Hospitals, hotels and large offices lose staff time to carrying parcels, linen and supplies between rooms. They need a self-driving shelf trolley: an indoor delivery robot that a person loads from either long side, sends off by touch screen, and unloads at the other end. It shares corridors, lifts and doorways with people. It has to turn round in a corridor and also pull in sideways to a counter, in a gap little longer than itself. Staff may be standing on any side of it when they use the screen. If it fails, two hands must be able to pull it away. One person changes the battery without tools.

This is a premium product: looks and reliability come before price. The maker builds machines in small series, with its own workshop and assembly hall. Regional suppliers offer the usual metal, plastic, rubber, wood, casting, electronics and coating work.

| Target | Value |
|---|---|
| Volume | 40 a year |
| Payload | 100 kg: 50 low down, 20 on each shelf, 10 on top |
| Largest item | one standard crate, 600 x 400 x 120 mm |
| Width / length / height, at any moment of driving | at most 900 / 1,350 / 1,700 mm |
| Turning circle | at most 1,400 mm |
| Empty mass | at most 120 kg |
| Speed, laden | at least 1.3 m/s |
| Ramp / door sill | 1 in 12 / 15 mm |
| Ground clearance, laden | at least 60 mm |
| Stop from full speed, level, laden | within 1 m; must also hold on the ramp without power |
| Shift | 8 h, driving 40% of it; 48 V, about 190 W mean |
| Hand loads | 200 N per hand pulling at an end; 100 N on the screen |
| Surroundings | indoors, 5 to 40 °C, mopped floors |
| Safety | ISO 3691-4, driverless trucks |

The designer's answer:

**What the loads ask of each wheel**

I budget 94 kg for the empty robot. A piece-by-piece estimate, still to be weighed, comes nearer 108 kg, so I size the running gear for 208 kg laden, or about 510 N a wheel.

- Ramp: 208 x 9.81 / 12 = 170 N, plus about 40 N of rolling drag, is 210 N.
- Sill: a 344 mm tyre meets a 15 mm step at 24.1°, which takes 510 x tan 24.1° = 228 N a wheel, or about 500 N for an axle with drag.

A 200 mm wheel would need 316 N at the same step, so I want large tyres.

**Moving sideways without rollers**

Two driven wheels with castors turn on the spot but can't run sideways. Roller-rimmed wheels can, but they put small rollers on sills and lift gaps and shake goods on open shelves. I choose four steered, driven wheels. They steer 22° inward and 90° outward. At 62° every axle points at the robot's middle and it spins; at 90° it runs sideways.

The kingpins stand at x ±180 and y ±345, with each tyre's middle 125 mm outboard. At 90° the two tyres of an axle are 360 - 344 = 16 mm apart, so they can hardly grow. A tyre's corner sweeps 228 mm round its kingpin. Over its wheels the robot is then at most 815 mm wide and 1,145 mm long.

**Drive inside the wheel**

An inboard motor would need a jointed shaft through 112° of steering. A gearless hub motor needs only a cable. Four motors of 15 N·m give 4 x 15 / 0.172 = 349 N, enough for the ramp. Their 45 N·m peak gives 1,047 N for the sill. At 84 rpm the robot does 1.5 m/s.

A power-off brake of 18 N·m sits in each stator. The four give 419 N, so they hold the ramp and stop the laden robot at 2.0 m/s².

The tubeless tyre sits on a two-piece rim. Under the hub cap, the outer ring comes off with eight screws while the motor stays closed.

**Keeping four wheels on the floor**

A rigid chassis would lift a wheel on uneven ground, and a rocking axle would have to carry both its steering drives up and down. Each wheel therefore slides on two 12 mm rods against one coil spring.

The spring has 5 mm wire, 31 mm mean diameter and 6 coils: 81,500 x 5⁴ / (8 x 31³ x 6) = 35.6 N/mm. The payload adds 245 N a corner and 6.9 mm of sink. The rubber buffer starts 15 mm up from the drawn height, and the last stop is at 28 mm.

The spring stands 52 mm outboard of the rods. The guide bushes then carry the wheel load on an 81 mm lever instead of 133 mm.

**Turning the kingpin**

A steering motor on the kingpin's own axis would fill the room where the wheel carrier slides: it is 155 mm long, and the yokes are 138 mm apart. It hangs beside it, inside the chassis, and drives through a 1:1 toothed belt on 140 mm centres.

With the wheel free to roll round, twisting the contact patch takes about 0.8 x 510 x 0.03 = 12 N·m. Peak traction adds 45 / 0.172 x 0.125 = 33 N·m. The sum of 45 is briefly above the rated 44 N·m. A torque limiter slips at 60 N·m, or 480 N on the tyre. That is below the gear's 70 N·m, and 60 / 0.028 = 2.1 kN is below the belt's 2.5 kN. An encoder reads the kingpin itself, so a slip loses no angle.

The kingpin's bearings are 188 mm apart and see 510 x 125 / 188 = 339 N each sideways from the standing wheel. A dowelled column joins their housings.

**A body without sides**

Both long sides are open, so no panel braces them. The end walls and roof are folded from 1.9 mm 5052 sheet, and a frame plate riveted along the top and both ends of each opening ties them together. A welded tube frame would be stiff, but would need straightening before the visible trims fitted.

The chassis is a folded tub of 3 mm sheet under a 4.8 mm deck plate. The cargo floor lifts out in two halves for service. Shelves screw to rails with holes every 25 mm, and two box tubes stiffen each shelf. On their open sides only friction would hold a crate, so both edges fold up into a 15 mm lip. A crate still clears it: 120 + 15 = 135 of 154 mm.

**Seeing over the load, facing the user**

The lidar stands on a mast, its top at 1,503 mm, above both the top tray's load and the screen. Five stereo cameras watch the way ahead, the ground at both ends and the sides.

The screen turns on an outer sleeve while the lidar stays on the fixed inner tube, so its heading never changes. The sleeve turns 186° left and 127° right, which covers both sides and the rear. A 100 N push at the screen's top edge bends the tube with about 20 MPa at its cable hole.

**Making forty a year**

- Most flat and folded pieces are laser-cut and bent, which needs no tools of their own.
- The long trims, bezels and sills share a few aluminium extrusions.
- End panels, lips and tray are vacuum-formed ABS, with sloping flanks and generous radii so that they leave the mould.
- Curved corner pieces are printed in nylon, as each shape is needed only 80 to 160 times a year.
- Yokes, carriers and steering plates are milled; axles and kingpins are turned steel with ground seats.
- The rim is sand-cast and then turned.
- The hub cap, at 160 a year, is moulded with 1° of draft.

Bearings, motors, brakes, servos, belts, battery cells, sensors and most electronics are bought.

**Power and cables**

A shift needs (130 + 0.4 x 155) x 8 = 1,536 Wh. The pack holds 48 x 55 = 2,640 Wh. Its 143 cells stand in two layers, which take 2 x 70 = 140 mm of the 147 mm inside the case. The battery slides out of the left side between the axles, once a pull is pressed down 9 mm.

Each wheel's leads leave through the hollow axle as one 7 mm cable. It turns up beside the kingpin's axis, so steering mostly twists it. Lidar and screen leads run inside the mast.

Either stop button opens the contactors and drops the brakes. To push a dead robot, a separate battery lifts the brakes through a key switch, both stops and a hold-to-run button in the rear grip.

**Building and reaching it again**

Wheels and uprights are built on the bench. The tub takes its electronics first, then the corners, steering drives, deck and belts. The end walls, roof and side frames follow, then trims, covers and mast. Hoods, floor, shelves and battery go in last. For a belt or a whole corner, the floor with its mat and one hood come off first; the hood slides out along its arm.

**Check against the brief**

The scanners, lower grips and side castors asked for below are not yet in the model that follows. All of them hold up its release.

- Payload: floor, two shelves and tray are laid out for 50, 20, 20 and 10 kg; to be tested.
- Crate: met, on the lower shelf only, with 154 mm of height. The floor is 369 mm wide between its sills, and the upper shelf has a divider.
- Size: met, 815 x 1,190 x 1,503 mm at the worst angles of wheels and screen. A corner of the tilted screen can reach past the front wheels. The side castors have yet to be shown to keep within 900 mm.
- Turning circle: met, about 1,235 mm including the wheels' swing into place.
- Empty mass: 94 to 108 kg by estimate, as drawn. The scanners, castors and grips must share the 12 kg that remain; to be weighed.
- Speed: 1.5 m/s at 84 rpm, against 1.3 m/s. That the motor reaches this laden, on a nearly empty battery, isn't shown; its winding has to be settled with the supplier.
- Ramp: met, 210 N of 349 N.
- Sill: met by calculation on peak torque; to be tested.
- Ground clearance: met, about 76 mm under the screw heads, less the tyres' squash.
- Stopping: 0.56 m of braking plus about 0.3 m of reaction; to be tested. Holding on the ramp: met, 419 N against 170 N.
- Shift: to be tested. By estimate a pack worn to 80% still lasts it: 0.8 x 48 x 55 = 2,112 Wh against 1,536 Wh, or against 212 x 8 = 1,696 Wh once the safety scanners add about 20 W. A pack of 35 Ah would be about 4 kg lighter, but would end the shift with only 9% left when new, and wouldn't last it when worn. The mean of 192 W sits on the target; with the scanners it is 212 W, above it, so about 20 W must be saved elsewhere or the buyer asked to allow them.
- Hand loads: missed as drawn for two hands on shut brakes. The mast's tube bears its load, with about 20 MPa where 6061-T6 yields at about 240; the roof under it and the grips are to be tested. With the brakes shut, a pull above 94 x 9.81 x 0.345 / 0.985 = 323 N would tip the empty robot, so they must be lifted first, which takes a finger in the rear grip. Two hands pull 400 N, so the grips must come down to 0.65 m (94 x 9.81 x 0.345 / 0.65 = 489 N); their room among the end electronics has to be worked out.
- Battery change: no tool is needed, as drawn. The cell pack alone weighs 11.4 kg and sits low, so one person's lift is to be tested.
- Surroundings: to be tested.
- ISO 3691-4: missed as drawn, as no sensor is safety-rated for detecting people; the rest is to be tested. Safety-rated laser scanners must cover every side and stop driving, steering and the castors' swing alike; their places beside the swinging wheels have to be worked out.
- Volume: the processes suit 40 a year. Price: not costed.

**What stays open**

- With the wheels turned sideways the base is only 360 mm wide. A push of 94 x 9.81 x 0.18 / 1.0 = 166 N at tray height would tip the empty robot. The controller must hold it to 0.3 m/s that way: a dead stop could then lift its weight by 0.3² / (2 x 9.81) = 0.005 m, where tipping takes 0.02 m even with that weight 0.8 m up. It must also straighten the wheels before the screen asks anyone to load. A castor must first swing down 350 mm out on each long side and stay down without power, for 94 x 9.81 x 0.35 / 1.0 = 323 N; how it folds clear of wheels and battery has to be worked out.
- Empty, the rear wheels can drop only about 3.8 mm, by estimate, before they hang. One wheel up on a 15 mm sill uses 15 / 4 = 3.75 mm of that, so a softer, longer spring and more room above the rebound pad are needed.
- The bushes' friction is almost the only damping. Rides over sills must show whether each corner needs a damper.
- Turned to the rear, the upright screen hangs over the tray's front end, 30 mm above its rim, so goods there must stay low; the buyer has yet to be asked about that.

design.py (build123d, millimetres) builds the pieces and their assembly, and ends with product, the parts list, where each made piece names the folder of its shop programs. Its other words: bodies: what moves as one, the first standing still; joins: how the copies of a body hold; joints: a tree, each at 0 in the pose drawn; stops: copies that meet at the end of a range; couples: gears, screws, belts and cables; rolls: how it runs on the floor; springs: their two ends; cables: drawn only; order: each copy with the way it comes from, and how far; show: about six seconds of the product at work; along: threaded on before the wire is fixed; bends: pressed aside as the other moves; carries: the load of its use; yearly: how many are made in a year; spec: the ratings, loads, sizes and flows of such a product; drives: what moves each axis; tools: tool points with their payload; tolerances: datums, sizes and fits that matter, by piece. Part 1 of 7:

FILE: design.py
"""Self-driving shelf trolley: four steered and sprung hub-motor wheels, an open cargo body, and a mast with screen and lidar.

The robot's left is +x and its front is -y. Body pieces are drawn for the rear left quarter, about the robot's upright axis.
"""

import math
from functools import cache

from build123d import *


# ---- Stock
SHEET, THIN, SHELF_T, BACK_T, TUB_T, DECK_T, NUT_T, RAIL_T, GRILLE_T = 1.9, 1.52, 1.9, 3.04, 3.04, 4.76, 6.35, 7.94, 1.21
FORMED, THINNED, PRINTED, OPAL = 2.8, 2.6, 2.5, 3  # walls of formed covers, of the floors of their hollows and of printed covers; diffusers
CLEAR = {3: 3.4, 4: 4.5, 5: 5.5, 6: 6.6, 8: 9}
CLINCH_HOLE, STANDOFF_HOLE, RIVET_HOLE = {4: 5.4, 5: 6.4}, {3: 4.2, 4: 7.1}, 4.1
TRIM_HOLE = 3.6  # coarse clearance for the M3 screws of the profiles
TAPPER, PILOT, TAPPER_CLEAR = 3.5, 2.7, 4  # thread-forming screws in printed bosses
PRESS, SEAT, HOUSING = 0.04, 0.02, 0.02  # oversize of pressed spigots; undersize of bearing seats (g6: inner rings slide on) and of their housings (N7)
TIGHT, DOWEL_PRESS = 0.09, 0.03  # oversize in a bore of laminations, and of plastics; undersize of the reamed hole for a dowel
LEAD_IN, TRUNK_HOLE, LEAD_HOLE = 0.5, 20, 14
RIM_THREAD, KINGPIN_THREAD, CUP_THREAD, CLAMP_THREAD, POST_THREAD, CHEEK_THREAD, ELBOW_THREAD = 16, 16, 12, 18, 19, 12, 10  # depths of blind holes
C45 = math.sqrt(0.5)

# ---- Axes
KINGPIN_X, KINGPIN_Y, WHEEL_OFFSET, TYRE_R = 180, 345, 125, 172
STEER_IN, STEER_OUT = 22, 90  # steers like a car, turns on the spot (62) and runs sideways (90), where the tyres of an axle stand 16 apart
DROOP, BUFFER_GAP, BUMP = 5, 15, 28  # from the empty robot's ride height to the pad, to the buffer, and to the last stop with the buffer squeezed
MAST_Y, SWIVEL, TILT, TILT_BACK = -345, -30, 22, 25
SWIVEL_LEFT = 186  # the swivel's end to the robot's left, from straight ahead

# ---- Wheel: z runs outward from the tyre's middle
TYRE_HALF, TREAD_BLOCKS = 42, 54
BEAD_R, BEAD_HALF, FLANGE_R, FLANGE_T, BEAD_TAPER = 101, 29, 110, 4, 5  # two-piece rim for a tubeless 8 inch tyre, 58 wide, with 5 degree bead seats
FLANGE_EDGE, FLANGE_BACK, HEEL_R, RING_FACE = 2.5, 1.4, 1, 34.5  # a flange's radii toward the tyre and away from it, and at the bead's heel
DRUM_R, DRUM_BORE_R, DRUM_FACE, DRUM_FLOOR, DRUM_WELL_R, BEAD_STEP, HUB_NOSE = 94, 80, 16, -21, 55, -17, -47
CHANNEL_R, CHANNEL_END, SKIRT_Z, SKIRT_PLAY = 85, -3, 8.5, 0.05  # the air channel round the drum, and the ring's skirt, which slides over it
RING_SEAL, RING_SEAL_Z, RING_GROOVE = (188, 2), 11, (2.65, 1.5)  # the tyre's O-ring: bore and cord; its groove's width and depth
RIM_SCREW_R, RIM_SCREWS, COVER_THREAD, COVER_SINK = 87.5, 8, 11, 9.2
VALVE_R, VALVE_ANGLE, VALVE_NOTCH = 88.5, 112.5, (82, 25)  # the hub cap's notch at the valve: floor radius, half angle
VALVE_D, VALVE_HOLE, VALVE_THREAD, VALVE_TOP = 7.7, 10, 11, 48  # Schrader valve, thread 0.305 inch
ORING_BORE, ORING_CORD, ORING_GROOVE = 163, 1.5, (2.2, 1.15)
STACK_HALF, STATOR_R, STATOR_BORE_R, AIR_GAP, SLOTS, POLES = 13, 73, 50, 0.8, 27, 30
BEARINGS = {"6005": (25, 47, 12, 32), "6004": (20, 42, 12, 27), "6002": (15, 32, 9, 20.4)}  # bore, outside, width, inner ring
INNER_BEARING_Z, OUTER_BEARING_Z, SEAL_Z = -36, 24, -46.5
AXLE_SHIM, END_PLAY = 0.5, 0.1  # shims are picked to suit: the outboard one sets the brake's air gap, the inboard one the end play
COVER_FLANGE_Z, COVER_WEB_Z, COVER_Z, COVER_R, COVER_TOP, RING_WEB_Z = 21, 22, 26, 81, 47, 24
CARRIER_WEB = (-9, -4)
BRAKE_R, BRAKE_BORE_R, BRAKE_SCREW_R, BRAKE_FACE, LEAD_HOLE_R = 43, 28, 35.5, 16, 23.5
AXLE_D, AXLE_START, AXLE_END, AXLE_BORE, AXLE_FLAT, CARRIER_SEAT = 24.95, -88, 37, 12, 10, 24
AXLE_KEY_Z, LEAD_SLOT_Z, LEAD_SLOT = -12.5, 8, (16, 9)
PHASE_LEADS, BRAKE_LEAD, HALL_LEAD, ENCODER_LEAD = [(1, y) for y in (-2.5, 0, 2.5)], (3.6, 1.4), (3.6, -1.4), (-3, 0)  # in the axle's bore
CORE_D, WHEEL_CABLE_D, PLUG_WAY, POTTING_L = 2.4, 7, 14, 12  # one jacketed cable; its round plug, 13 across, passes the carrier
CAP_R, CAP_SHOULDER_Z, CAP_FACE_R, CAP_Z, CAP_SCREW_R, CAP_SCREW_Z = 94.5, 50, 71, 68, 77, 52
CAP_WALL, CAP_DRAFT, CAP_BOSS, CAP_WELL = 2.4, 1, 9, 8.5
CAP_BLENDS, SIDEWALL_RIBS = (4, 10), (0.22, 0.8)  # at the cap's shoulder and round its face; the ribs' places along the tyre's sidewall
ENCODER_MAGNET_Z = 42
KEYS = {5: (5, 25, 3), 6: (6, 25, 3.5), 8: (7, 16, 4)}  # DIN 6885 by width: height, length, depth in the shaft

# ---- Upright: x runs outward from the kingpin
YOKE_IN, YOKE_HALF, LOWER_YOKE_OUT, UPPER_YOKE_OUT = -22, 34, 35, 62
LOWER_YOKE_Z, UPPER_YOKE_Z = (125, 135), (273, 286)
POST_X, POST_W, POST_T = 24.5, 19.05, 9.525
POST_Y = YOKE_HALF - POST_T / 2
ROD_Z = (LOWER_YOKE_Z[0] + 3, UPPER_YOKE_Z[1] - 3)  # the rods stand in blind seats
ROD_X, ROD_Y, ROD_D, GUIDE_D, GUIDE_DECK, GUIDE_COLLAR = -8, 19, 11.97, 21, 192, (23, 2.5)  # rods 12 f7; the guide tubes' collars: diameter, height
PAD_THICK, BUFFER_D, GUIDE_PRESS = 2, 20, 0.06
CARRIER_LOW = LOWER_YOKE_Z[1] + PAD_THICK + DROOP
GUIDE_Z, GUIDE_NECK, GUIDE_BORE, SLIDE_BUSH = (CARRIER_LOW + 0.5, UPPER_YOKE_Z[0] - BUMP), 19, 13, (14, 12, 10)  # bush: outside, bore, length
SPRING_X, SPRING_Z, SPRING_PLAY = 44, 198, 0.6  # the spring stands as near the wheel as the yoke reaches, which relieves the bushes
SPRING_D, SPRING_WIRE, SPRING_COILS, SPRING_FREE = 36, 5, 6, 81  # the full payload takes under half of the way to the buffer
CARRIER_HALF, CARRIER_STEP, CARRIER_OUT, CARRIER_TOP, CLAMP_T = 23.5, 7, 75, 208, 18
CLAMP_IN = WHEEL_OFFSET + AXLE_START
CLAMP_SCREWS = [(x, y) for x in (46, 66) for y in (-18, 18)]
CLAMP_Z, CLAMP_GAP, CARRIER_NECK, AXLE_BED = TYRE_R - AXLE_FLAT, 0.5, CARRIER_STEP + 7, (40, 25)
SPIGOT_D, CUP_R, CUP_TOP, CUP_SCREW_R = 16, 25, 112, 18
KINGPIN_FLANGE, YOKE_DOWEL, KINGPIN_FLOAT = (44, 3), (6, 16), 0.5  # the flange's diameter and thickness, its dowels' diameter and radius
YOKE_DOWEL_HOLE = 5.98  # H7: one reamer goes through yoke and flange together, once the kingpin is pressed in
SPRING_FITTED = UPPER_YOKE_Z[0] - SPRING_Z
ELBOW_X, ELBOW_R, ELBOW_ANGLE, ELBOW_MOUTH = 5, 25, 80, 10  # the fixed bend that turns the wheel's cable up beside the kingpin's axis
ELBOW_SLOT, ELBOW_FIN, ELBOW_TAB, ELBOW_SCREW_Z = 10, -3, 4, 155  # its slot's width, the end of its fin, its tab's thickness
ANGLE_MAGNET_Z, ANGLE_GAP, ANGLE_GROOVE, ANGLE_GROOVE_AT = 100, 1.5, 4, 35  # the steering encoder under the lower kingpin, and its lead's groove

# ---- Steering drive: x runs from the kingpin to the motor
PLATE_Z, PLATE_HALF, MOTOR_SCREW_R, MOTOR_WASHER = 290, 29, 35, (15, 5.3, 2)
MOTOR_SOCKET_Z, MOTOR_SHAFT_D, MOTOR_STEPS = PLATE_Z - 112, 16, (10, 85, 125, 155)  # ends of flange, gear, motor and brake, below the plate
LIMITER_D, LIMITER_HUB, LIMITER_TOP = 48, 36, 346
PLATE_SCREWS = [(x, y) for x in (48, 92) for y in (-14, 14)]
COLUMN_X, COLUMN_SIZE, COLUMN_Z, COLUMN_DOWEL, COLUMN_THREAD, COLUMN_WEB = 74, (31.75, 15.875), 100, (5, 10.5), 24, 5
COLUMN_DOWEL_HOLE = 5.03  # H7: cup and steering plate slide onto the two dowels, which are pressed into the column
STEERING_STOP, STOP_RADIUS, STOP_PLAY = (10, 30), 35, 0.5  # a dowel pin, which runs round the upper yoke's back and meets a shoulder at either end
STOP_ASIDE = 45 - (STEER_OUT - STEER_IN) / 2
CAM_HEX, CAM_HEAD, CAM_D, CAM_L, CAM_THROW, CAM_BORE = 15.875, 5, 12, 10, 1.5, 5.2
BELT_PITCH, BELT_W, BELT_TEETH, PULLEY_TEETH, BELT_Z, PULLEY_TOP = 8, 20, 57, 22, 312, 333  # 8M
PULLEY_R = PULLEY_TEETH * BELT_PITCH / (2 * math.pi)
BELT_CENTRES = (BELT_TEETH - PULLEY_TEETH) * BELT_PITCH / 2

# ---- Chassis
TUB_X, TUB_Y, TUB_Z, DECK_Z, SIDE_WALL_Y, END_WALL_X, TUB_LIP = 190, 352, 85, 304, 268, 107, 32
FLOOR_TOP, DECK_TOP, DECK_X, DECK_Y = TUB_Z + TUB_T, DECK_Z + DECK_T, 186, 348
ARM_SIDE, ARM_END = (231, 347), (174, 404)
NOTCH_R, NOTCH_Z, NOTCH_ANGLES, HOOD_Z = 43, 121, (-76, 144), 345
CABLE_SLOT_AT, CABLE_SLOT_HALF, CABLE_SLOT_Z, CABLE_PARTING = 195, 35, (235, 277), (241, 252)  # takes the cable's whole swing and stroke
SADDLE_X, SADDLE_Y, SADDLE_Z, LOOP_TOP = 31, 321, (148, 174), (95, 327, 261)  # each wheel's cable stands in a free arch, 220 long, from its elbow to here
CORNER_WAY, BELT_WAY = 50, 30.5  # half widths of the ways that a corner and its belt come out by
HOOD_TOP, HOOD_OUT = HOOD_Z - 0.3, 32.5  # a hood slides so far along its arm, in x and y, and then away between pulley and tyre
SILL_SCREWS = [(x, y) for x in (-168, 168) for y in (-245, -125, 125, 245)]
FOOT_SCREWS = [(x, y) for y in (-334, 334) for x in (-80, 0, 80)]
LUG_INSERTS, COVER_LUG, HOOD_SCREWS, HOOD_LUG = [(172, 281), (120, 333)], 10, [(180, 281), (118, 338)], 3
BULKHEAD_X, BULKHEAD_Y, BULKHEAD_LIP = 150, 98, 24
BULKHEAD_SCREW_X, BULKHEAD_RIVET_X, BULKHEAD_HOLE_Y = (-120, 120), (-120, 0, 120), 85
DRIVE_AT, DRIVE_SIZE, DRIVE_STUD = (84, 158), (140, 90, 30), 64
CONTACTORS, CONTACTOR_STUD = [(0, 235), (0, 290)], 29
RESISTOR_AT, RESISTOR_SIZE, RESISTOR_STUD = (-47, 284), (70, 16, 15), 29
POWER_BOARD_Y, POWER_BOARD, POWER_BOARD_HOLES = -265, (110, 100), (48, 43)
UNIT_Z, UPPER_UNIT_Z, UNIT_SCREW = 215, 285, 56  # converter and main fuse on the bulkheads, branch fuses and release battery above them
KEY_SWITCH_Z, KEY_SWITCH_DEPTH, KEY_NOTCH = 250, 45, (3.2, 12.95)  # the brake release's key switch in the tub's rear wall
PROPS, PROP_L = [(x, y) for x in (-57, 57) for y in (-190, -108, 108, 190)], 50

# ---- Battery
HATCH_Y, HATCH_Z, HATCH_R = 102, (113, 287), 12
POCKET_Y, POCKET_Z, PULL_Z, PULL_CHAMFER, PULL_STROKE = 90, (226, 278), (224, 248), 11, 9
BOLT_HEAD_Y, BOLT_RAMP, BOLT_RELIEF = (78, 88), ((164, 284.5), (184, 292)), 1  # the heads lie under the straight part of the hatch's edge
STEM_X, STEM_HALF, STEM_Z, STEM_PLAY = (156.3, 166), 8, (134, 245), 0.3  # a long central guide, so that the pull can't cock
GAUGE_Z, GAUGE_PITCH, GAUGE_LAMPS = 207, 15, 6
CASE_X, CASE_Y, CASE_Z, HOUSING_X, END_DEPTH = (-120, 153), 92, (122, 272), 150, 14
CASE_MID = sum(CASE_Z) / 2
CASE_SCREW_X, CASE_SCREW_Z = (CASE_X[0] + END_DEPTH / 2, CASE_X[1] - END_DEPTH / 2), 30
DOOR_STUDS = [(y, z) for y in (-86, 86) for z in (140, 200)]
LATCH_SPRING_Y, LATCH_SPRING_Z, LATCH_SPRING = 62, 196, (9, 0.7, 10, 33)  # outside, wire, coils, free length
GUIDE_SCREW_X, GUIDE_X, GUIDE_T, GUIDE_RAMP, SOCKET_X, PLUG_SCREW = (-90, 90), 149, 8, 30, -144, 30
RAMP_X, RAMP_HALF, RAMP_STUDS = (186.5, 156, 140), 60, [(131, -40), (131, 40)]  # start, crest and end
CASE_NOSE, GAUGE_LEAD = (18, 8), (25, GAUGE_Z - 12)  # the nose's length and taper
BRACKET_RIVETS = [(SOCKET_X + 12, CASE_MID + z) for z in (-28, 28)]
BATTERY_OUT = 345

# ---- Body: depths are measured inward from the silver surround's outer edge
BODY_X, BODY_Y, TOP_Z, CORNER_R, POST_Z = 208, 433, 1005, 115, 422
CORNER_Y, CORNER_Z = BODY_Y - CORNER_R, TOP_Z - CORNER_R
CHAMFER_W, OPENING_DEPTH, WALL_DEPTH, PROFILE_T = 79, 92, 88, 1.6
WALL_Y, CEILING_Z, OPENING_Y = BODY_Y - WALL_DEPTH, TOP_Z - WALL_DEPTH, BODY_Y - OPENING_DEPTH
FRAME_X, ROOF_TOP = BODY_X - SHEET, CEILING_Z + SHEET
KNEE_Z, KNEE_R = 392, 40  # where the lower corners turn inward
TRIM_SCREW_DEPTH, BEZEL_SCREW_DEPTH, RIVET_DEPTH, FOOT_T = 21, 77, 57, 3
POST_SCREWS, TOP_SCREWS, POST_RIVETS, TOP_RIVETS = (-166, 166), (-280, 0, 280), (-210, 0, 210), (-295, -100, 100, 295)
CORNER_SCREWS = [(94, 10), (70, 45)]  # radius and angle
LIGHT_W, LONG_LIGHT, POST_LIGHT, END_LIGHT, LIGHT_R = 20, 580, 414, 306, 14
POST_MID = (POST_Z + CORNER_Z) / 2
SIDE_CAMERA, CAMERA_SEAM, RELEASE_SIZE, SEAM = (80, 12), 80, (122, 12), 0.6
RELEASE_Y = (CAMERA_SEAM + CORNER_Y) / 2
TOP_BEZEL_SCREW, CAMERA_BEZEL_SCREW = 80, 60
CATCH_Z, CATCH_SIZE = (POST_Z + 14, CORNER_Z - 14), (42, 28, 4)
RIDGE, SILL_Z, SILL_SEAM, BEAD_SIZE, BEAD_Y, END_BEAD_SIZE, END_BEAD_X = (223, 345), 380, (322, 284), (3, 7.938), 331, (3, 4.763), 169
CARGO_Z = DECK_TOP + PROP_L
SILL_WEB, FLOOR_GAP, FLOOR_SEAL, MAT_SIZE, MAT_T = 184.4, 2, 3, (340, 598), 1.5  # foam strips fill the gaps round the floor's halves
CARGO_X = SILL_WEB - FLOOR_GAP
CARGO_SCREWS = [(x, y) for x in (-177.5, 177.5) for y in (30, 240)]  # of each half of the floor
CARGO_END_SCREWS, CARGO_END_Z, CARGO_FLANGE = (-172, -90, 90, 172), 378, (160, 15)
NECK_X, ROOF_Y, FLANGE_W, FLANGE_FOOT = 95, 386, 41, (361, 376)  # the end walls' flanges run down past the floor's screws, to these heights
SHOULDER_X, SHOULDER_Z = 135, 352  # beyond this shoulder an end wall stands clear of a lifted belt
ROOF_RIVET_X, ROOF_HOLE_Y, ROOF_NOTCH_X = (-170, -107, 107, 170), 377, 57  # the notch clears the floor camera and the trunk
SKIRT_SCREWS, TRUNK_HOLES, TRUNK_Z = (-70, 70), (-35, 35), 334
TRUNK_WINDOW_X = TRUNK_HOLES[1] + TRUNK_HOLE / 2  # the trunks rise through the deck clear of its cut edge
RECESS_Y, RECESS_X, RECESS_Z, RECESS_R, PANEL_TOP = 402, 158, (357, 897), 22, 949
BONDED_Y = RECESS_Y + 0.1  # fascia, grille and diffuser lie on adhesive tape
FASCIA_Z, GRILLE_X, GRILLE_Z, GRILLE_MARGIN, END_LIGHT_Z = (822, 895), 153, (382, 819), 4, 370
SLIT_W, SLIT_PITCH, SLIT_SLANT, SLIT_COLUMNS, SLIT_BRIDGE, SHORTEST_SLIT = 1.5, 8, -18, 4, 2, 12  # the front grille's slits fall toward the robot's left
PERFORATION_PITCH, PERFORATION = 12, 6
BUTTON_X, BUTTON_Z, BUTTON_HOLE = 125, 858, 22.3  # IEC 60947-5-1 panel hole
VENT_X, VENT_Z, FILTER_T, FLOOR_CAMERA_Z = 104, (400, 795), 5, 906
CAMERA_SIZE, CAMERA_SCREW, CAMERA_GAP, FRONT_CAMERA_Y, BRACKET_EAR = (90, 25, 25), 22.5, 1, 436, (58, 72)  # the depth cameras stand clear behind their covers
PANEL_POSTS = [(x, z) for x in (-121, 121) for z in (420, 812)]
COMPUTER_Z, COMPUTER_HOLES, BOARD_Z, BOARD_SIZE, BOARD_HOLES, FAN_Z = 700, (85, 50), 540, (120, 80), (55, 35), 440
STANDOFF_L, FAN_STANDOFF_L = 10, 25
RAIL_X, RAIL_W, RAIL_Z, RAIL_PITCH, RAIL_ROWS, RAIL_COLUMN = 156, 42, 424, 25, 19, 10
RAIL_HOLE_Z = [RAIL_Z + 13 + RAIL_PITCH * k for k in range(RAIL_ROWS)]
RAIL_FIXINGS = [(-RAIL_COLUMN, RAIL_HOLE_Z[0]), (RAIL_COLUMN, RAIL_HOLE_Z[8]), (-RAIL_COLUMN, RAIL_HOLE_Z[-1])]
SHELF_X, SHELF_Y, SHELF_FLANGE, SHELF_SCREW_Z = 218, WALL_Y - RAIL_T - 0.5, 45, 30  # 1 mm short of the rails, to slide in; the screws spring its flanges out
SHELF_Z = [RAIL_HOLE_Z[k] - SHELF_SCREW_Z for k in (7, 14)]
SHELF_LIP = (320, SHELF_T + 15)  # the lips along the open sides: half length, and top above the shelf's underside
DIVIDER_Y, DIVIDER_H, DIVIDER_RIVETS = 317, 42, [(12, y) for y in (-295, -100, 100, 295)]
TRAY_Y, TRAY_FLOOR, TRAY_DEPTH = 314, (172, 285), 13
BEARER, BEARER_X, BEARER_POST_X = (12.7, 19.05, 1.2), 180, 168  # tubes under the tray: width, height, wall
FLOOR_BEARERS, END_BEARERS = (-190, -65, 65, 190), (-306.5, 306.5)
TRAY_POSTS, LEDGE_POSTS = ([(x, y) for y in rows for x in (-BEARER_POST_X, BEARER_POST_X)] for rows in (FLOOR_BEARERS, END_BEARERS))
LIP_Z, LIP_Y, LIP_TOP_Y, LIP_X, SHOULDER_R = 950, 466, 438, 205.5, CORNER_R - 0.5
LIP_TAPER, LIP_LEAN, LIP_CORNERS, LIP_EDGE = 18, 14, (62, 48), 10  # a lip's flanks draw in toward its nose and toward its top; radii in plan, below and above, and along its top
GRIP_Y, GRIP_RIM, BRIDGE_X, GRIP_R, GRIP_CORNER, GRIP_FLANGE = (352, 422), 15, 53, 14, 32, 5.5
GRIP_SCREW_X, GRIP_LEG_Y, GRIP_RIB, INSERT_HOLE = (79, 135), 312, 11, (5, 10)
RELEASE_ANGLE, RELEASE_SEAT, RELEASE_D, RELEASE_DEPTH = 50, (24, 4), 16, 20  # the brake release button, under a finger in the rear grip's floor
WINDOW_SIZE, WINDOW_Z, WINDOW_T, MAST_HOLE = (116, 24), 978, 2, 58.5

# ---- Mast and screen
BEAM_W, BEAM_H, BEAM_X, BEAM_WALL = 50.8, 38.1, 198, 3.175
SHOE_X, SHOE_W, SHOE_Y, SHOE_SCREW_Y, BEAM_SCREW_Y = 188, 23, (-39, 55), (-31, 47), (-14, 14)
BEAM_Z = ROOF_TOP + RAIL_T
BEAM_TOP = BEAM_Z + BEAM_H
BEAM_SCREWS, SHOE_SCREWS = ([(x, y) for x in (-SHOE_X, SHOE_X) for y in rows] for rows in (BEAM_SCREW_Y, SHOE_SCREW_Y))
MAST_SCREWS, BEAM_OUTLET, OUTLET_D = [(x, y) for x in (-34, 34) for y in (-13, 13)], (0, -13), 17
SLEEVE_D, MAST_WALL, SLEEVE_Z, RING_H, BUSH_DEPTH, BUSH_SEAT = 57.15, 3.175, (1029, 1339), 5, 22, 52
TUBE_D, TUBE_Z, TUBE_OUTLET_Z, SLEEVE_OUTLET_Z = 31.75, (970, 1379), 1115, 1226
SET_SCREW_Z, LOCK_SCREW_Z, LOCK_HOLE, NECK_PIN = (994, 1373), 981, 6.2, (4, 10)
STOP_PIN, STOP_PIN_TIP, STOP_BAR = (6, 40), 23.5, (9.525, 6.35, 40)
WAVE_WASHERS, WAVE_T, WAVE_H, SHIM_T, LENS_PLAY = 4, 0.5, 2, 0.2, 0.4
PEDESTAL_R, LENS_D, LENS_WALL, LENS_Z, DISC_T, PILLAR_R, PILLAR_L = 57.5, 106, 3, (1364, 1424), 6, 42, 55
LIDAR_R, LIDAR_BANDS, LIDAR_PIN = 51.65, (1430, 1446, 1486, 1503), 44.45  # 1/4-20 tripod thread between two pins
PIVOT_R, PIVOT_Z, PIVOT_BACK, PIVOT_UP = 42, 1262, 19, 79
LUG_HALF, LUG_H, LUG_LIP, LUG_SCREW, CHEEK_R, CHEEK_T, CHEEK_SCREW, WASHER_T = 22, 22, 24, 13, 20, 22, 14, 2
SCREEN_X, SCREEN_Y, SCREEN_T, SCREEN_R, SCREEN_CAP, BEZEL_T = 200, 148, 38, 18, 6, 3
DISPLAY_X, DISPLAY_Y, KEY_Y, KEY_PITCH = 170, (-84, 118), -106, 37  # 15.6 inch display
BACK_SCREWS = [(x, y) for x in (-130, 130) for y in (-124, 124)]
SIDE_SCREWS = [(x, y) for x in (-188, 188) for y in (-70, 70)]
STRIPE_Y, STRIPE_W, STRIPE_T, SCREEN_INLET_Y = 88, 8, 4.5, 38
STRIPE_PLAY = 0.5  # at either end of the stripe, in its printed and painted recess


# ---------------------------------------------------------------- Features
CUT, KEEP = Mode.SUBTRACT, Mode.INTERSECT
WAYS = {"X": (1, 0, 0), "Y": (0, 1, 0), "Z": (0, 0, 1)}
UP = (Align.CENTER, Align.CENTER, Align.MIN)


def across(axis, at=0):
    """The sketch plane square to an axis; its coordinates are the other two, in alphabetical order."""
    return {"X": Plane.YZ.offset(at), "Y": Plane.XZ.offset(-at), "Z": Plane.XY.offset(at)}[axis]


def polar(r, angle, centre=(0, 0)):
    return centre[0] + r * math.cos(math.radians(angle)), centre[1] + r * math.sin(math.radians(angle))


def circle_of(r, count, start=0):
    return [polar(r, start + 360 * k / count) for k in range(count)]


def corners_of(x, y, centre=(0, 0)):
    return [(centre[0] + a, centre[1] + b) for a in (-x, x) for b in (-y, y)]


def mirrored(half):
    """A whole outline from its half on the positive side of the first coordinate."""
    return [*half, *[(-p[0], *p[1:]) for p in reversed(half)]]


def outline(points):
    """A closed sketch through points; a third value rounds that corner."""
    area = sum(a[0] * b[1] - a[1] * b[0] for a, b in zip(points, [*points[1:], points[0]]))
    with BuildSketch() as sketch:
        Polygon(*[p[:2] for p in points[:: 1 if area > 0 else -1]], align=None)
        for x, y, radius in [p for p in points if len(p) > 2 and p[2]]:
            fillet(sketch.vertices().sort_by_distance((x, y, 0))[0], radius)
    return sketch.sketch


def oblong(u, v, r=0):
    """A rectangle between the limits u and v; a single number stands for minus to plus."""
    (u0, u1), (v0, v1) = [w if isinstance(w, tuple) else (-w, w) for w in (u, v)]
    return outline([(u0, v0, r), (u1, v0, r), (u1, v1, r), (u0, v1, r)])


def slot(length, width, at=(0, 0), angle=0):
    with BuildSketch() as sketch:
        with Locations(at):
            SlotOverall(length, width, rotation=angle)
    return sketch.sketch


def discs(places, d):
    with BuildSketch() as sketch:
        with Locations(*places):
            Circle(d / 2)
    return sketch.sketch


def prism(shape, axis, start, end, mode=Mode.ADD):
    """Extrudes a sketch or an outline along an axis, from start to end."""
    shape = outline(shape) if isinstance(shape, list) else shape
    return extrude(across(axis, start) * shape, amount=end - start, dir=WAYS[axis], mode=mode)


def holes(places, d, axis, start, end):
    return prism(discs(places, d), axis, start, end, CUT)


def turned(profile, mode=Mode.ADD, arc=360):
    """Revolves an outline of (radius, z) about z."""
    return revolve(Plane.XZ * (outline(profile) if isinstance(profile, list) else profile), Axis.Z, arc, mode=mode)


def tube(outside, inside, start, end):
    return turned([(inside / 2, start), (outside / 2, start), (outside / 2, end), (inside / 2, end)])


def facing(at, way):
    """A place whose z points along way."""
    return Plane(at, z_dir=way).location


def drilled(places, d, depth):
    """Blind holes that end in the drill's point; each place's z points out of its hole."""
    with BuildPart(mode=Mode.PRIVATE) as drill:
        turned([(0, 0), (d / 2, 0), (d / 2, -depth), (0, -depth - 0.3 * d)])
    with Locations(*places):
        add(drill.part, mode=CUT)


def folded(line, t):
    """The section of a sheet whose one face follows line and whose metal lies to its left, bent at an inside radius of t."""
    ways = [(Vector(b) - Vector(a)).normalized() for a, b in zip(line, line[1:])]
    near, far = [], []
    for point, before, after in zip(line, [ways[0], *ways], [*ways, ways[-1]]):
        turn, middle = before.cross(after).Z, (before + after) / (1 + before.dot(after))
        radii = (2 * t, t) if turn > 0.01 else (t, 2 * t) if turn < -0.01 else (0, 0)
        near.append((*point, radii[0]))
        far.append((point[0] - t * middle.Y, point[1] + t * middle.X, radii[1]))
    return near + far[::-1]


def keyseat(width, shaft_d, z):
    """A closed keyway on the +x side of a shaft along z."""
    height, length, depth = KEYS[width]
    prism(slot(length, width, (0, z), 90), "X", shaft_d / 2 - depth, shaft_d, CUT)


def keyway(width, bore, start, end):
    """A hub's keyway on the +x side of its bore."""
    prism(oblong((0, keyway_top(width, bore)), width / 2), "Z", start, end, CUT)


def keyway_top(width, bore):
    return bore / 2 + KEYS[width][0] - KEYS[width][2] + 0.3


def other_hand(part):
    with BuildPart() as twin:
        add(part.mirror(Plane.YZ))
    return twin.part


# ---------------------------------------------------------------- Standard parts
def socket(across_flats, top, depth):
    with BuildSketch(Plane.XY.offset(top), mode=Mode.PRIVATE) as key:
        RegularPolygon(across_flats / 2, 6, major_radius=False)
    extrude(key.sketch, amount=-depth, mode=CUT)


def shank(d, length):
    return [(0, -length), (d / 2 - 0.1 * d, -length), (d / 2, 0.1 * d - length)]


@cache
def make_cap_screw(d, length):  # ISO 4762
    r, key = {3: (2.75, 2.5), 4: (3.5, 3), 5: (4.25, 4), 6: (5, 5), 6.35: (4.75, 4.76), 8: (6.5, 6)}[d]
    with BuildPart() as screw:
        turned([*shank(d, length), (d / 2, 0), (r, 0), (r, 0.9 * d), (0.9 * r, d), (0, d)])
        socket(key, d, 0.55 * d)
    return screw.part


@cache
def make_button_screw(d, length):  # ISO 7380
    r, key = {3: (2.85, 2), 4: (3.8, 2.5), 5: (4.75, 3), 6: (5.25, 4), 8: (7, 5)}[d]
    with BuildPart() as screw:
        turned([*shank(d, length), (d / 2, 0), (r, 0), (r, 0.08 * d), (0.85 * r, 0.27 * d), (0.62 * key, 0.55 * d), (0, 0.55 * d)])
        socket(key, 0.55 * d, 0.33 * d)
    return screw.part


def make_sunk_screw(d, length):  # ISO 10642
    with BuildPart() as screw:
        turned([*shank(d, length), (d / 2, -0.62 * d), (1.12 * d, 0), (0, 0)])
        socket(0.625 * d, 0, 0.45 * d)
    return screw.part


def make_hexagon_bolt(d, length, across_flats, height):  # ISO 4017
    with BuildPart() as bolt:
        with BuildSketch():
            RegularPolygon(across_flats / 2, 6, major_radius=False)
        extrude(amount=height)
        turned([*shank(d, length), (d / 2, 0), (0, 0)])
    return bolt.part


@cache
def make_tapping_screw(length):
    with BuildPart() as screw:
        turned([(0, -length), (0.35, -length), (TAPPER / 2, 2.8 - length), (TAPPER / 2, 0), (3.3, 0), (3.3, 1.7), (2.25, 2.9), (0, 2.9)])
        with Locations((0, 0, 2.9)):
            Box(3.6, 0.8, 3, mode=CUT)
            Box(0.8, 3.6, 3, mode=CUT)
    return screw.part


@cache
def make_set_screw(d, length):  # ISO 4026
    with BuildPart() as screw:
        turned([*shank(d, length), (d / 2, 0), (0, 0)])
        socket(d / 2, 0, 0.6 * d)
    return screw.part


@cache
def make_nut(d, across_flats, height):
    with BuildPart() as nut:
        with BuildSketch():
            RegularPolygon(across_flats / 2, 6, major_radius=False)
            Circle(d / 2, mode=CUT)
        extrude(amount=height)
    return nut.part


@cache
def make_ring(outside, inside, height):
    """Washers, bushes, clinch standoffs and the room that a coil spring takes."""
    with BuildPart() as ring:
        tube(outside, inside, 0, height)
    return ring.part


@cache
def make_pin(d, length):
    with BuildPart() as pin:
        Cylinder(d / 2, length, align=UP)
        chamfer(pin.edges().filter_by(GeomType.CIRCLE), min(0.1 * d, LEAD_IN))
    return pin.part


@cache
def make_lock_nut(d):  # ISO 10511
    across_flats, hexagon, height = {4: (7, 3.2, 5), 8: (13, 6.8, 9.2)}[d]
    with BuildPart() as nut:
        add(make_nut(d, across_flats, hexagon))
        turned([(d / 2, hexagon), (0.47 * across_flats, hexagon), (0.4 * across_flats, height), (d / 2, height)])
    return nut.part


@cache
def make_clinch_nut(d):
    shank_r, r = CLINCH_HOLE[d] / 2, {4: 3.95, 5: 4.35}[d]
    with BuildPart() as nut:
        turned([(d / 2, -0.9), (shank_r, -0.9), (shank_r, 0), (r, 0), (r, 2), (d / 2, 2)])
    return nut.part


def make_insert():
    with BuildPart() as insert:
        tube(INSERT_HOLE[0], 4, -8, 0)
    return insert.part


@cache
def make_rivet(grip):
    with BuildPart() as rivet:
        turned([(0, 1.7), (2, 1.6), (4.2, 0.6), (4.2, 0), (2, 0), (2, -grip), (2.9, -grip), (2.9, -grip - 1.6), (2.1, -grip - 4), (0, -grip - 4)])
    return rivet.part


@cache
def make_standoff(d, across_flats, length):
    """Hexagon spacer with a stud below z = 0 and a tapped hole in its top."""
    with BuildPart() as standoff:
        with BuildSketch():
            RegularPolygon(across_flats / 2, 6, major_radius=False)
        extrude(amount=length)
        turned([*shank(d, 1.5 * d), (d / 2, 0), (0, 0)])
        holes([(0, 0)], d, "Z", length - 2.5 * d, length)
    return standoff.part


@cache
def make_inner_ring(size):
    bore, outside, width, ring = BEARINGS[size]
    return make_ring(ring, bore, width)


@cache
def make_outer_ring(size):
    bore, outside, width, ring = BEARINGS[size]
    with BuildPart() as race:  # with its balls and seals
        turned([(ring / 2 + 0.05, 0.3), (outside / 2 - 3.3, 0.3), (outside / 2 - 3.3, 0), (outside / 2, 0), (outside / 2, width), (outside / 2 - 3.3, width), (outside / 2 - 3.3, width - 0.3), (ring / 2 + 0.05, width - 0.3)])
    return race.part


@cache
def make_key(width):
    height, length, depth = KEYS[width]
    with BuildPart() as key:
        prism(slot(length, width), "Z", 0, height)
        chamfer(key.faces().filter_by(Axis.Z).edges(), 0.3)
    return key.part


def make_grommet(hole, wall):
    r = hole / 2
    with BuildPart() as grommet:
        turned([(r - 2, -wall - 2), (r + 0.8, -wall - 2), (r + 1.3, -wall), (r, -wall), (r, 0), (r + 2, 0), (r + 2, 2, 0.8), (r - 2, 2)])
    return grommet.part


# ---------------------------------------------------------------- Wheel with its hub motor
BRAKE_SCREWS, CAP_SCREWS = circle_of(BRAKE_SCREW_R, 3, 60), circle_of(CAP_SCREW_R, 5, VALVE_ANGLE + 36)
COVER_SCREWS = circle_of(RIM_SCREW_R, RIM_SCREWS, 90 / RIM_SCREWS)  # under the ring: the motor stays shut when a tyre is changed
VALVE, VALVE_NOTCH_PLAN = polar(VALVE_R, VALVE_ANGLE), slot(VALVE_HOLE + 20, VALVE_HOLE, polar(VALVE_R + 10, VALVE_ANGLE), VALVE_ANGLE)
TREAD = [(TYRE_R - 18, 39.5), (TYRE_R - 11, 36), (TYRE_R - 5.4, 26), (TYRE_R - 2, 16.5), (TYRE_R - 6, 16.5), (TYRE_R - 6, 13.5), (TYRE_R - 1, 13.5), (TYRE_R, 6), (TYRE_R, 1.5), (TYRE_R - 4, 1.5)]


def bead_seat(z):
    """The point of either bead seat at z."""
    return BEAD_R - (BEAD_HALF - abs(z)) * math.tan(math.radians(BEAD_TAPER)), z


def make_tyre():
    toe, lip, crown = bead_seat(BEAD_HALF - 9), (FLANGE_R + 0.3, BEAD_HALF), TYRE_R - 11
    with BuildSketch() as casing:
        with BuildLine():
            Polyline(toe, bead_seat(BEAD_HALF - 2), (BEAD_R + 2, BEAD_HALF), lip)
            sidewall = ThreePointArc(lip, (138, TYRE_HALF), TREAD[0])
            Polyline(*TREAD, (TREAD[-1][0], 0), (crown, 0))
            lining = JernArc((crown, 0), (0, 1), 60, 20)
            lining = TangentArc(lining @ 1, (FLANGE_R + 6, BEAD_HALF - 2), tangent=lining % 1)
            Line(lining @ 1, toe)
        make_face()
        with Locations(*[sidewall @ share for share in SIDEWALL_RIBS]):
            Circle(1)
        mirror(about=Plane.XZ)
    with BuildPart() as sipe:
        prism([(TYRE_R - 3.5, 1), (TYRE_R - 6.5, 20), (TYRE_R - 13, 33), (TYRE_R - 17, 41), (TYRE_R + 2, 41), (TYRE_R + 2, 1)], "Y", -2, 2)
    with BuildPart() as tyre:
        turned(casing.sketch)
        add([Rot(0, 0, 180 / TREAD_BLOCKS * (k + 0.5)) * Rot(180 * (k % 2), 0, 0) * sipe.part for k in range(2 * TREAD_BLOCKS)], mode=CUT)
    return tyre.part


def make_tyre_valve():  # its collar seals on the drum's face
    top = VALVE_TOP - DRUM_FACE
    with BuildPart() as valve:
        turned([*shank(6, 7), (3, 0), (4.5, 0), (4.5, 10), (VALVE_D / 2, 10), (VALVE_D / 2, top, 1), (0, top)])
        with BuildSketch(Plane.XY.offset(10)):
            RegularPolygon(4, 6, major_radius=False)
        extrude(amount=6)
        holes([(0, 0)], 3, "Z", -7, top - 2)
    return valve.part


INBOARD_R, OUTBOARD_R, LOWER_R = ((BEARINGS[name][1] - HOUSING) / 2 for name in ("6005", "6004", "6002"))
INBOARD_TOP, FLANGE_Z = INNER_BEARING_Z + BEARINGS["6005"][2], -BEAD_HALF - FLANGE_T
RIM_DISH = [(26, HUB_NOSE), (58, -28), (89, -26), (98, FLANGE_Z)]
RIM_FLANGE = [(FLANGE_R, FLANGE_Z, FLANGE_BACK), (FLANGE_R, -BEAD_HALF, FLANGE_EDGE)]
RIM_OUTSIDE = [
    (BEAD_R, -BEAD_HALF, HEEL_R), bead_seat(BEAD_STEP - 1), (bead_seat(BEAD_STEP)[0] - 1, BEAD_STEP), (DRUM_R, BEAD_STEP), (DRUM_R, DRUM_FACE - 1.5), (DRUM_R - 0.6, DRUM_FACE),
]  # the drum's edge leads the tyre's O-ring on

RIM_INSIDE = [
    (DRUM_BORE_R + LEAD_IN, DRUM_FACE), (DRUM_BORE_R, DRUM_FACE - LEAD_IN), (DRUM_BORE_R, -STACK_HALF), (DRUM_BORE_R - 3, -STACK_HALF), (DRUM_BORE_R - 3, DRUM_FLOOR),
    (DRUM_WELL_R + 3, DRUM_FLOOR), (DRUM_WELL_R, INBOARD_TOP), (INBOARD_R + LEAD_IN, INBOARD_TOP), (INBOARD_R, INBOARD_TOP - LEAD_IN), (INBOARD_R, INNER_BEARING_Z),
    (20.5, INNER_BEARING_Z), (20, INNER_BEARING_Z - LEAD_IN), (20, HUB_NOSE),
]  # seats of the magnet ring, the 6005 bearing and the 25 x 40 seal
HUB_RECESS = [(58, DRUM_FLOOR), (31, -37, 3), (30, DRUM_FLOOR)]  # cast in


def make_rim():
    with BuildPart() as rim:
        turned(RIM_DISH + RIM_FLANGE + RIM_OUTSIDE + RIM_INSIDE)
        turned(HUB_RECESS, CUT)
        turned(oblong((CHANNEL_R, DRUM_R), (BEAD_STEP, CHANNEL_END)), CUT)
        groove_r, (width, depth) = (ORING_BORE + ORING_CORD) / 2, ORING_GROOVE
        turned(oblong((groove_r - width / 2, groove_r + width / 2), (DRUM_FACE - depth, DRUM_FACE)), CUT)
        drilled([Pos(*p, DRUM_FACE) for p in circle_of(RIM_SCREW_R, RIM_SCREWS)], 5, RIM_THREAD)
        drilled([Pos(*p, DRUM_FACE) for p in COVER_SCREWS], 4, COVER_THREAD)
        drilled([Pos(*VALVE, DRUM_FACE)], 6, VALVE_THREAD)
        holes([VALVE], 3, "Z", CHANNEL_END, DRUM_FACE)  # the air's way from the valve into the tyre
    return rim.part


COVER_EDGE = DRUM_R - 0.5  # the ring's O-ring passes over it
MOTOR_COVER_OUTSIDE = [(22, COVER_TOP), (27, ENCODER_MAGNET_Z), (30, COVER_Z), (COVER_R - LEAD_IN, COVER_Z), (COVER_R, COVER_Z - LEAD_IN), (COVER_R, COVER_FLANGE_Z), (COVER_EDGE, COVER_FLANGE_Z)]
MOTOR_COVER_SPIGOT = [(DRUM_BORE_R - LEAD_IN, STACK_HALF + 0.5), (DRUM_BORE_R - 0.06, STACK_HALF + 1), (DRUM_BORE_R - 0.06, DRUM_FACE), (COVER_EDGE, DRUM_FACE)]
MOTOR_COVER_INSIDE = [
    (STATOR_R, STACK_HALF + 0.5), (STATOR_R, COVER_WEB_Z), (OUTBOARD_R + LEAD_IN, COVER_WEB_Z), (OUTBOARD_R, COVER_WEB_Z + LEAD_IN), (OUTBOARD_R, OUTER_BEARING_Z + 12),
    (18, OUTER_BEARING_Z + 12), (18, ENCODER_MAGNET_Z),
]
MAGNET_SEAT = (6.2, 3)


def make_motor_cover():  # closed over the encoder, whose magnet it carries
    with BuildPart() as cover:
        turned([(0, COVER_TOP), *MOTOR_COVER_OUTSIDE, *MOTOR_COVER_SPIGOT[::-1], *MOTOR_COVER_INSIDE, (0, ENCODER_MAGNET_Z)])
        holes([(0, 0)], MAGNET_SEAT[0], "Z", ENCODER_MAGNET_Z, ENCODER_MAGNET_Z + MAGNET_SEAT[1])
        holes(circle_of(RIM_SCREW_R, RIM_SCREWS), CLEAR[5], "Z", 0, COVER_Z)
        with Locations(*[(*p, COVER_FLANGE_Z) for p in COVER_SCREWS]):
            CounterSinkHole(CLEAR[4] / 2, COVER_SINK / 2, COVER_FLANGE_Z - DRUM_FACE, 90)
        holes(BRAKE_SCREWS, CLEAR[4], "Z", 0, COVER_Z)
        holes(CAP_SCREWS, 4, "Z", 0, COVER_Z)
        prism(VALVE_NOTCH_PLAN, "Z", 0, COVER_Z, CUT)
    return cover.part


SKIRT_R, RING_BORE_R = DRUM_R + SKIRT_PLAY, COVER_R + 0.3
RIM_RING_OUTSIDE = [(bead_seat(SKIRT_Z)[0] - 1, SKIRT_Z), bead_seat(SKIRT_Z + 1), (BEAD_R, BEAD_HALF, HEEL_R), (FLANGE_R, BEAD_HALF, FLANGE_EDGE), (FLANGE_R, RING_FACE, 2.9)]
RIM_RING_INSIDE = [(BEAD_R - 3.5, RING_FACE, 5), (BEAD_R - 3.5, RING_WEB_Z), (RING_BORE_R, RING_WEB_Z)]
RIM_RING_SKIRT = [(SKIRT_R + LEAD_IN, SKIRT_Z), (SKIRT_R, SKIRT_Z + 1), (SKIRT_R, COVER_FLANGE_Z), (RING_BORE_R, COVER_FLANGE_Z)]


def make_rim_ring():
    width, depth = RING_GROOVE
    with BuildPart() as ring:
        turned(RIM_RING_OUTSIDE + RIM_RING_INSIDE + RIM_RING_SKIRT[::-1])
        turned(oblong((DRUM_R, SKIRT_R + depth), (RING_SEAL_Z, RING_SEAL_Z + width)), CUT)
        holes(circle_of(RIM_SCREW_R, RIM_SCREWS), CLEAR[5], "Z", COVER_FLANGE_Z, COVER_Z)
        holes([VALVE], VALVE_HOLE, "Z", COVER_FLANGE_Z, COVER_Z)
    return ring.part


def cap_draft(z):
    return (z - RING_WEB_Z) * math.tan(math.radians(CAP_DRAFT))


def cap_form(inset):
    """The solid under the hub cap's face, or so far inside it, with the notch at the valve."""
    (floor, half), (shoulder, face) = VALVE_NOTCH, CAP_BLENDS

    def notch(z):
        grown = inset + cap_draft(z)
        with BuildSketch() as plan:
            add(outline([(0, 0), *[polar(2 * CAP_R, VALVE_ANGLE + side * (half + grown / 1.4)) for side in (-1, 1)]]))
            Circle(floor - grown, mode=CUT)
            fillet(plan.vertices().sort_by_distance((0, 0, 0))[:2], 6 + grown)
        return across("Z", z) * plan.sketch

    with BuildPart() as form:
        wall = [(CAP_R - inset, RING_WEB_Z), (CAP_R - inset - cap_draft(CAP_SHOULDER_Z), CAP_SHOULDER_Z - inset / 2, shoulder - inset)]
        turned([(0, RING_WEB_Z), *wall, (CAP_FACE_R - inset / 3, CAP_Z - inset, face - inset), (0, CAP_Z - inset)])
        loft([notch(RING_WEB_Z - 1), notch(CAP_Z + 1)], ruled=True, mode=CUT)
    return form.part


def cap_cones(d, start, end):
    """A drafted boss or well at each of the cap's screws, d across at its start."""
    with BuildPart() as cones:
        with Locations(*[(*place, start) for place in CAP_SCREWS]):
            Cone(d / 2, d / 2 + cap_draft(end) - cap_draft(start), end - start, align=UP)
    return cones.part


def cap_wells():
    return cap_cones(CAP_WELL, CAP_SCREW_Z, CAP_Z + 1)


def cap_reliefs():
    """Room under the cap's notch, for the motor cover and for two rim screws."""
    with BuildPart() as room:
        prism(discs([(0, 0)], 2 * COVER_R + 3), "Z", RING_WEB_Z, COVER_Z)
        prism(discs([polar(RIM_SCREW_R, VALVE_ANGLE + side * 180 / RIM_SCREWS) for side in (-1, 1)], 11), "Z", RING_WEB_Z, RING_WEB_Z + 5.5)
    return room.part


def make_hub_cap():
    with BuildPart() as hollow:
        add(cap_form(CAP_WALL))
        add(cap_cones(CAP_BOSS, COVER_Z, CAP_SCREW_Z), mode=CUT)
        add(cap_cones(CAP_WELL + 4, CAP_SCREW_Z - 3, CAP_Z), mode=CUT)
    with BuildPart() as cap:
        add(cap_form(0))
        add(hollow.part, mode=CUT)
        turned([(19.5, COVER_TOP + 0.3), (20.5, COVER_TOP + 0.3), (20.8, CAP_Z - 1), (19.2, CAP_Z - 1)])  # a knock on the face goes into the motor cover
        add([cap_reliefs(), cap_wells()], mode=CUT)
        with Locations(*[(*place, COVER_Z) for place in CAP_SCREWS]):
            Cone(CLEAR[4] / 2 + 0.3, CLEAR[4] / 2, CAP_SCREW_Z - COVER_Z, align=UP, mode=CUT)
    return cap.part


AXLE_COLLAR, AXLE_SHOULDER = INBOARD_TOP + END_PLAY + AXLE_SHIM, OUTER_BEARING_Z - AXLE_SHIM
AXLE_IN = [(AXLE_D / 2 - 1, AXLE_START), (AXLE_D / 2, AXLE_START + 2.5), (AXLE_D / 2, INNER_BEARING_Z - 1), (12.5 - SEAT / 2, INNER_BEARING_Z - 0.5), (12.5 - SEAT / 2, AXLE_COLLAR), (15, AXLE_COLLAR)]
AXLE_OUT = [
    (10 - LEAD_IN, AXLE_END), (10 - SEAT / 2, AXLE_END - 1), (10 - SEAT / 2, AXLE_SHOULDER), (CARRIER_SEAT / 2 - 0.2, AXLE_SHOULDER), (CARRIER_SEAT / 2 - 0.2, CARRIER_WEB[1] + 1),
    ((CARRIER_SEAT + PRESS) / 2, CARRIER_WEB[1]), ((CARRIER_SEAT + PRESS) / 2, DRUM_FLOOR), (15, DRUM_FLOOR),
]
AXLE_FLAT_END = CARRIER_OUT - WHEEL_OFFSET + 0.5


def make_axle():
    with BuildPart() as axle:
        turned([(AXLE_BORE / 2, AXLE_START), *AXLE_IN, *AXLE_OUT[::-1], (AXLE_BORE / 2, AXLE_END)])
        prism(oblong((AXLE_FLAT, AXLE_D), AXLE_D), "Z", AXLE_START, AXLE_FLAT_END, CUT)  # the clamp bears here and takes the torque
        keyseat(8, CARRIER_SEAT, AXLE_KEY_Z)
        prism(slot(*LEAD_SLOT, (0, LEAD_SLOT_Z), 90), "X", 0, AXLE_D, CUT)  # motor and brake leads enter the bore
    return axle.part


STATOR_CARRIER_OUTSIDE = [
    (18, DRUM_FLOOR), (19, DRUM_FLOOR + 1), (19, CARRIER_WEB[0]), (STATOR_BORE_R - LEAD_IN, CARRIER_WEB[0]), (STATOR_BORE_R + TIGHT / 2, CARRIER_WEB[0] + 1.5),
    (STATOR_BORE_R + TIGHT / 2, STACK_HALF), (STATOR_BORE_R + 3, STACK_HALF), (STATOR_BORE_R + 3, STACK_HALF + 2),
]
STATOR_CARRIER_INSIDE = [(BRAKE_R + 3, STACK_HALF + 2), (BRAKE_R + 3, CARRIER_WEB[1]), (CARRIER_SEAT / 2 + LEAD_IN, CARRIER_WEB[1]), (CARRIER_SEAT / 2, CARRIER_WEB[1] - LEAD_IN), (CARRIER_SEAT / 2, DRUM_FLOOR)]


def make_stator_carrier():
    with BuildPart() as carrier:
        turned(STATOR_CARRIER_OUTSIDE + STATOR_CARRIER_INSIDE)
        keyway(8, CARRIER_SEAT, DRUM_FLOOR, 0)
        holes(BRAKE_SCREWS, CLEAR[4], "Z", *CARRIER_WEB)
        holes([(LEAD_HOLE_R, 0)], 8, "Z", *CARRIER_WEB)
    return carrier.part


def make_stator_stack():
    with BuildPart() as stack:
        with BuildSketch(Plane.XY.offset(-STACK_HALF)):
            Circle(STATOR_R)
            Circle(STATOR_R - 2, mode=CUT)
            with PolarLocations(STATOR_R - 1, SLOTS, 180 / SLOTS):
                Rectangle(4, 2.5, mode=CUT)
            with PolarLocations(STATOR_R - 10, SLOTS):
                Rectangle(17.5, 6)
            Circle(STATOR_BORE_R + 5)
            Circle(STATOR_BORE_R, mode=CUT)
        extrude(amount=2 * STACK_HALF)
    return stack.part


def make_stator_windings():
    with BuildSketch() as turns:
        RectangleRounded(12.4, 2 * STACK_HALF + 10, 5)
        Rectangle(6, 2 * STACK_HALF, mode=CUT)
    with BuildPart() as coil:
        prism(turns.sketch, "X", STATOR_BORE_R + 6, STATOR_R - 2.6)
    with BuildPart() as windings:
        with PolarLocations(0, SLOTS):
            add(coil.part)
        tube(2 * STATOR_BORE_R + 16, 2 * STATOR_BORE_R + 8, -STACK_HALF - 5.5, -STACK_HALF - 3)  # phase ring with Hall sensors and thermistor
    return windings.part


def make_magnet_ring():
    with BuildPart() as ring:
        with BuildSketch(Plane.XY.offset(-STACK_HALF)):
            Circle(DRUM_BORE_R - 0.03)
            Circle(STATOR_R + AIR_GAP, mode=CUT)
            with PolarLocations(STATOR_R + AIR_GAP, POLES):
                Rectangle(5, 1.5, mode=CUT)
        extrude(amount=2 * STACK_HALF)
    return ring.part


def make_brake_magnet():
    with BuildPart() as magnet:
        tube(2 * BRAKE_R, 2 * BRAKE_BORE_R, CARRIER_WEB[1], BRAKE_FACE)
        holes(BRAKE_SCREWS, 4, "Z", CARRIER_WEB[1], CARRIER_WEB[1] + 8)
    return magnet.part


def make_brake_armature():
    with BuildPart() as armature:
        tube(2 * BRAKE_R, 2 * BRAKE_BORE_R, BRAKE_FACE + 0.3, COVER_WEB_Z)
        holes(BRAKE_SCREWS, 4, "Z", BRAKE_FACE, COVER_WEB_Z)
    return armature.part


def make_wheel_encoder():
    with BuildPart() as encoder:
        turned([(4.8, AXLE_END - 8), (AXLE_BORE / 2 - 0.05, AXLE_END - 8), (AXLE_BORE / 2 - 0.05, AXLE_END), (9, AXLE_END), (9, ENCODER_MAGNET_Z - 1.5), (0, ENCODER_MAGNET_Z - 1.5), (0, AXLE_END), (4.8, AXLE_END)])
    return encoder.part


def make_lead_potting():  # seals the axle's bore round the cable's jacket
    with BuildPart() as potting:
        tube(AXLE_BORE - 0.04, WHEEL_CABLE_D, AXLE_START, AXLE_START + POTTING_L)
    return potting.part


def make_slot_liner():  # keeps the leads off the edges of the axle's slot
    length, width = LEAD_SLOT
    with BuildPart() as liner:
        prism(slot(length - 0.04, width - 0.04, (0, LEAD_SLOT_Z), 90), "X", AXLE_BORE / 2 - 0.5, CARRIER_SEAT / 2 + 0.5)
        prism(slot(length - 1.2, width - 1.2, (0, LEAD_SLOT_Z), 90), "X", 0, CARRIER_SEAT, CUT)
    return liner.part


def make_shaft_seal():
    with BuildPart() as seal:
        turned([(19.5, 0), (20, 0.7), (20, 7), (18, 7), (18, 2), (14.5, 2), (15, 6.6), (14, 6.6), (12.5, 5), (13.8, 2), (12.5, 0.5), (14, 0)])
    return seal.part


def make_o_ring(bore, cord):
    with BuildPart() as ring:
        Torus((bore + cord) / 2, cord / 2)
    return ring.part


# ---------------------------------------------------------------- Upright and steering
RODS, POSTS = [(ROD_X, y) for y in (-ROD_Y, ROD_Y)], [(POST_X, y) for y in (-POST_Y, POST_Y)]
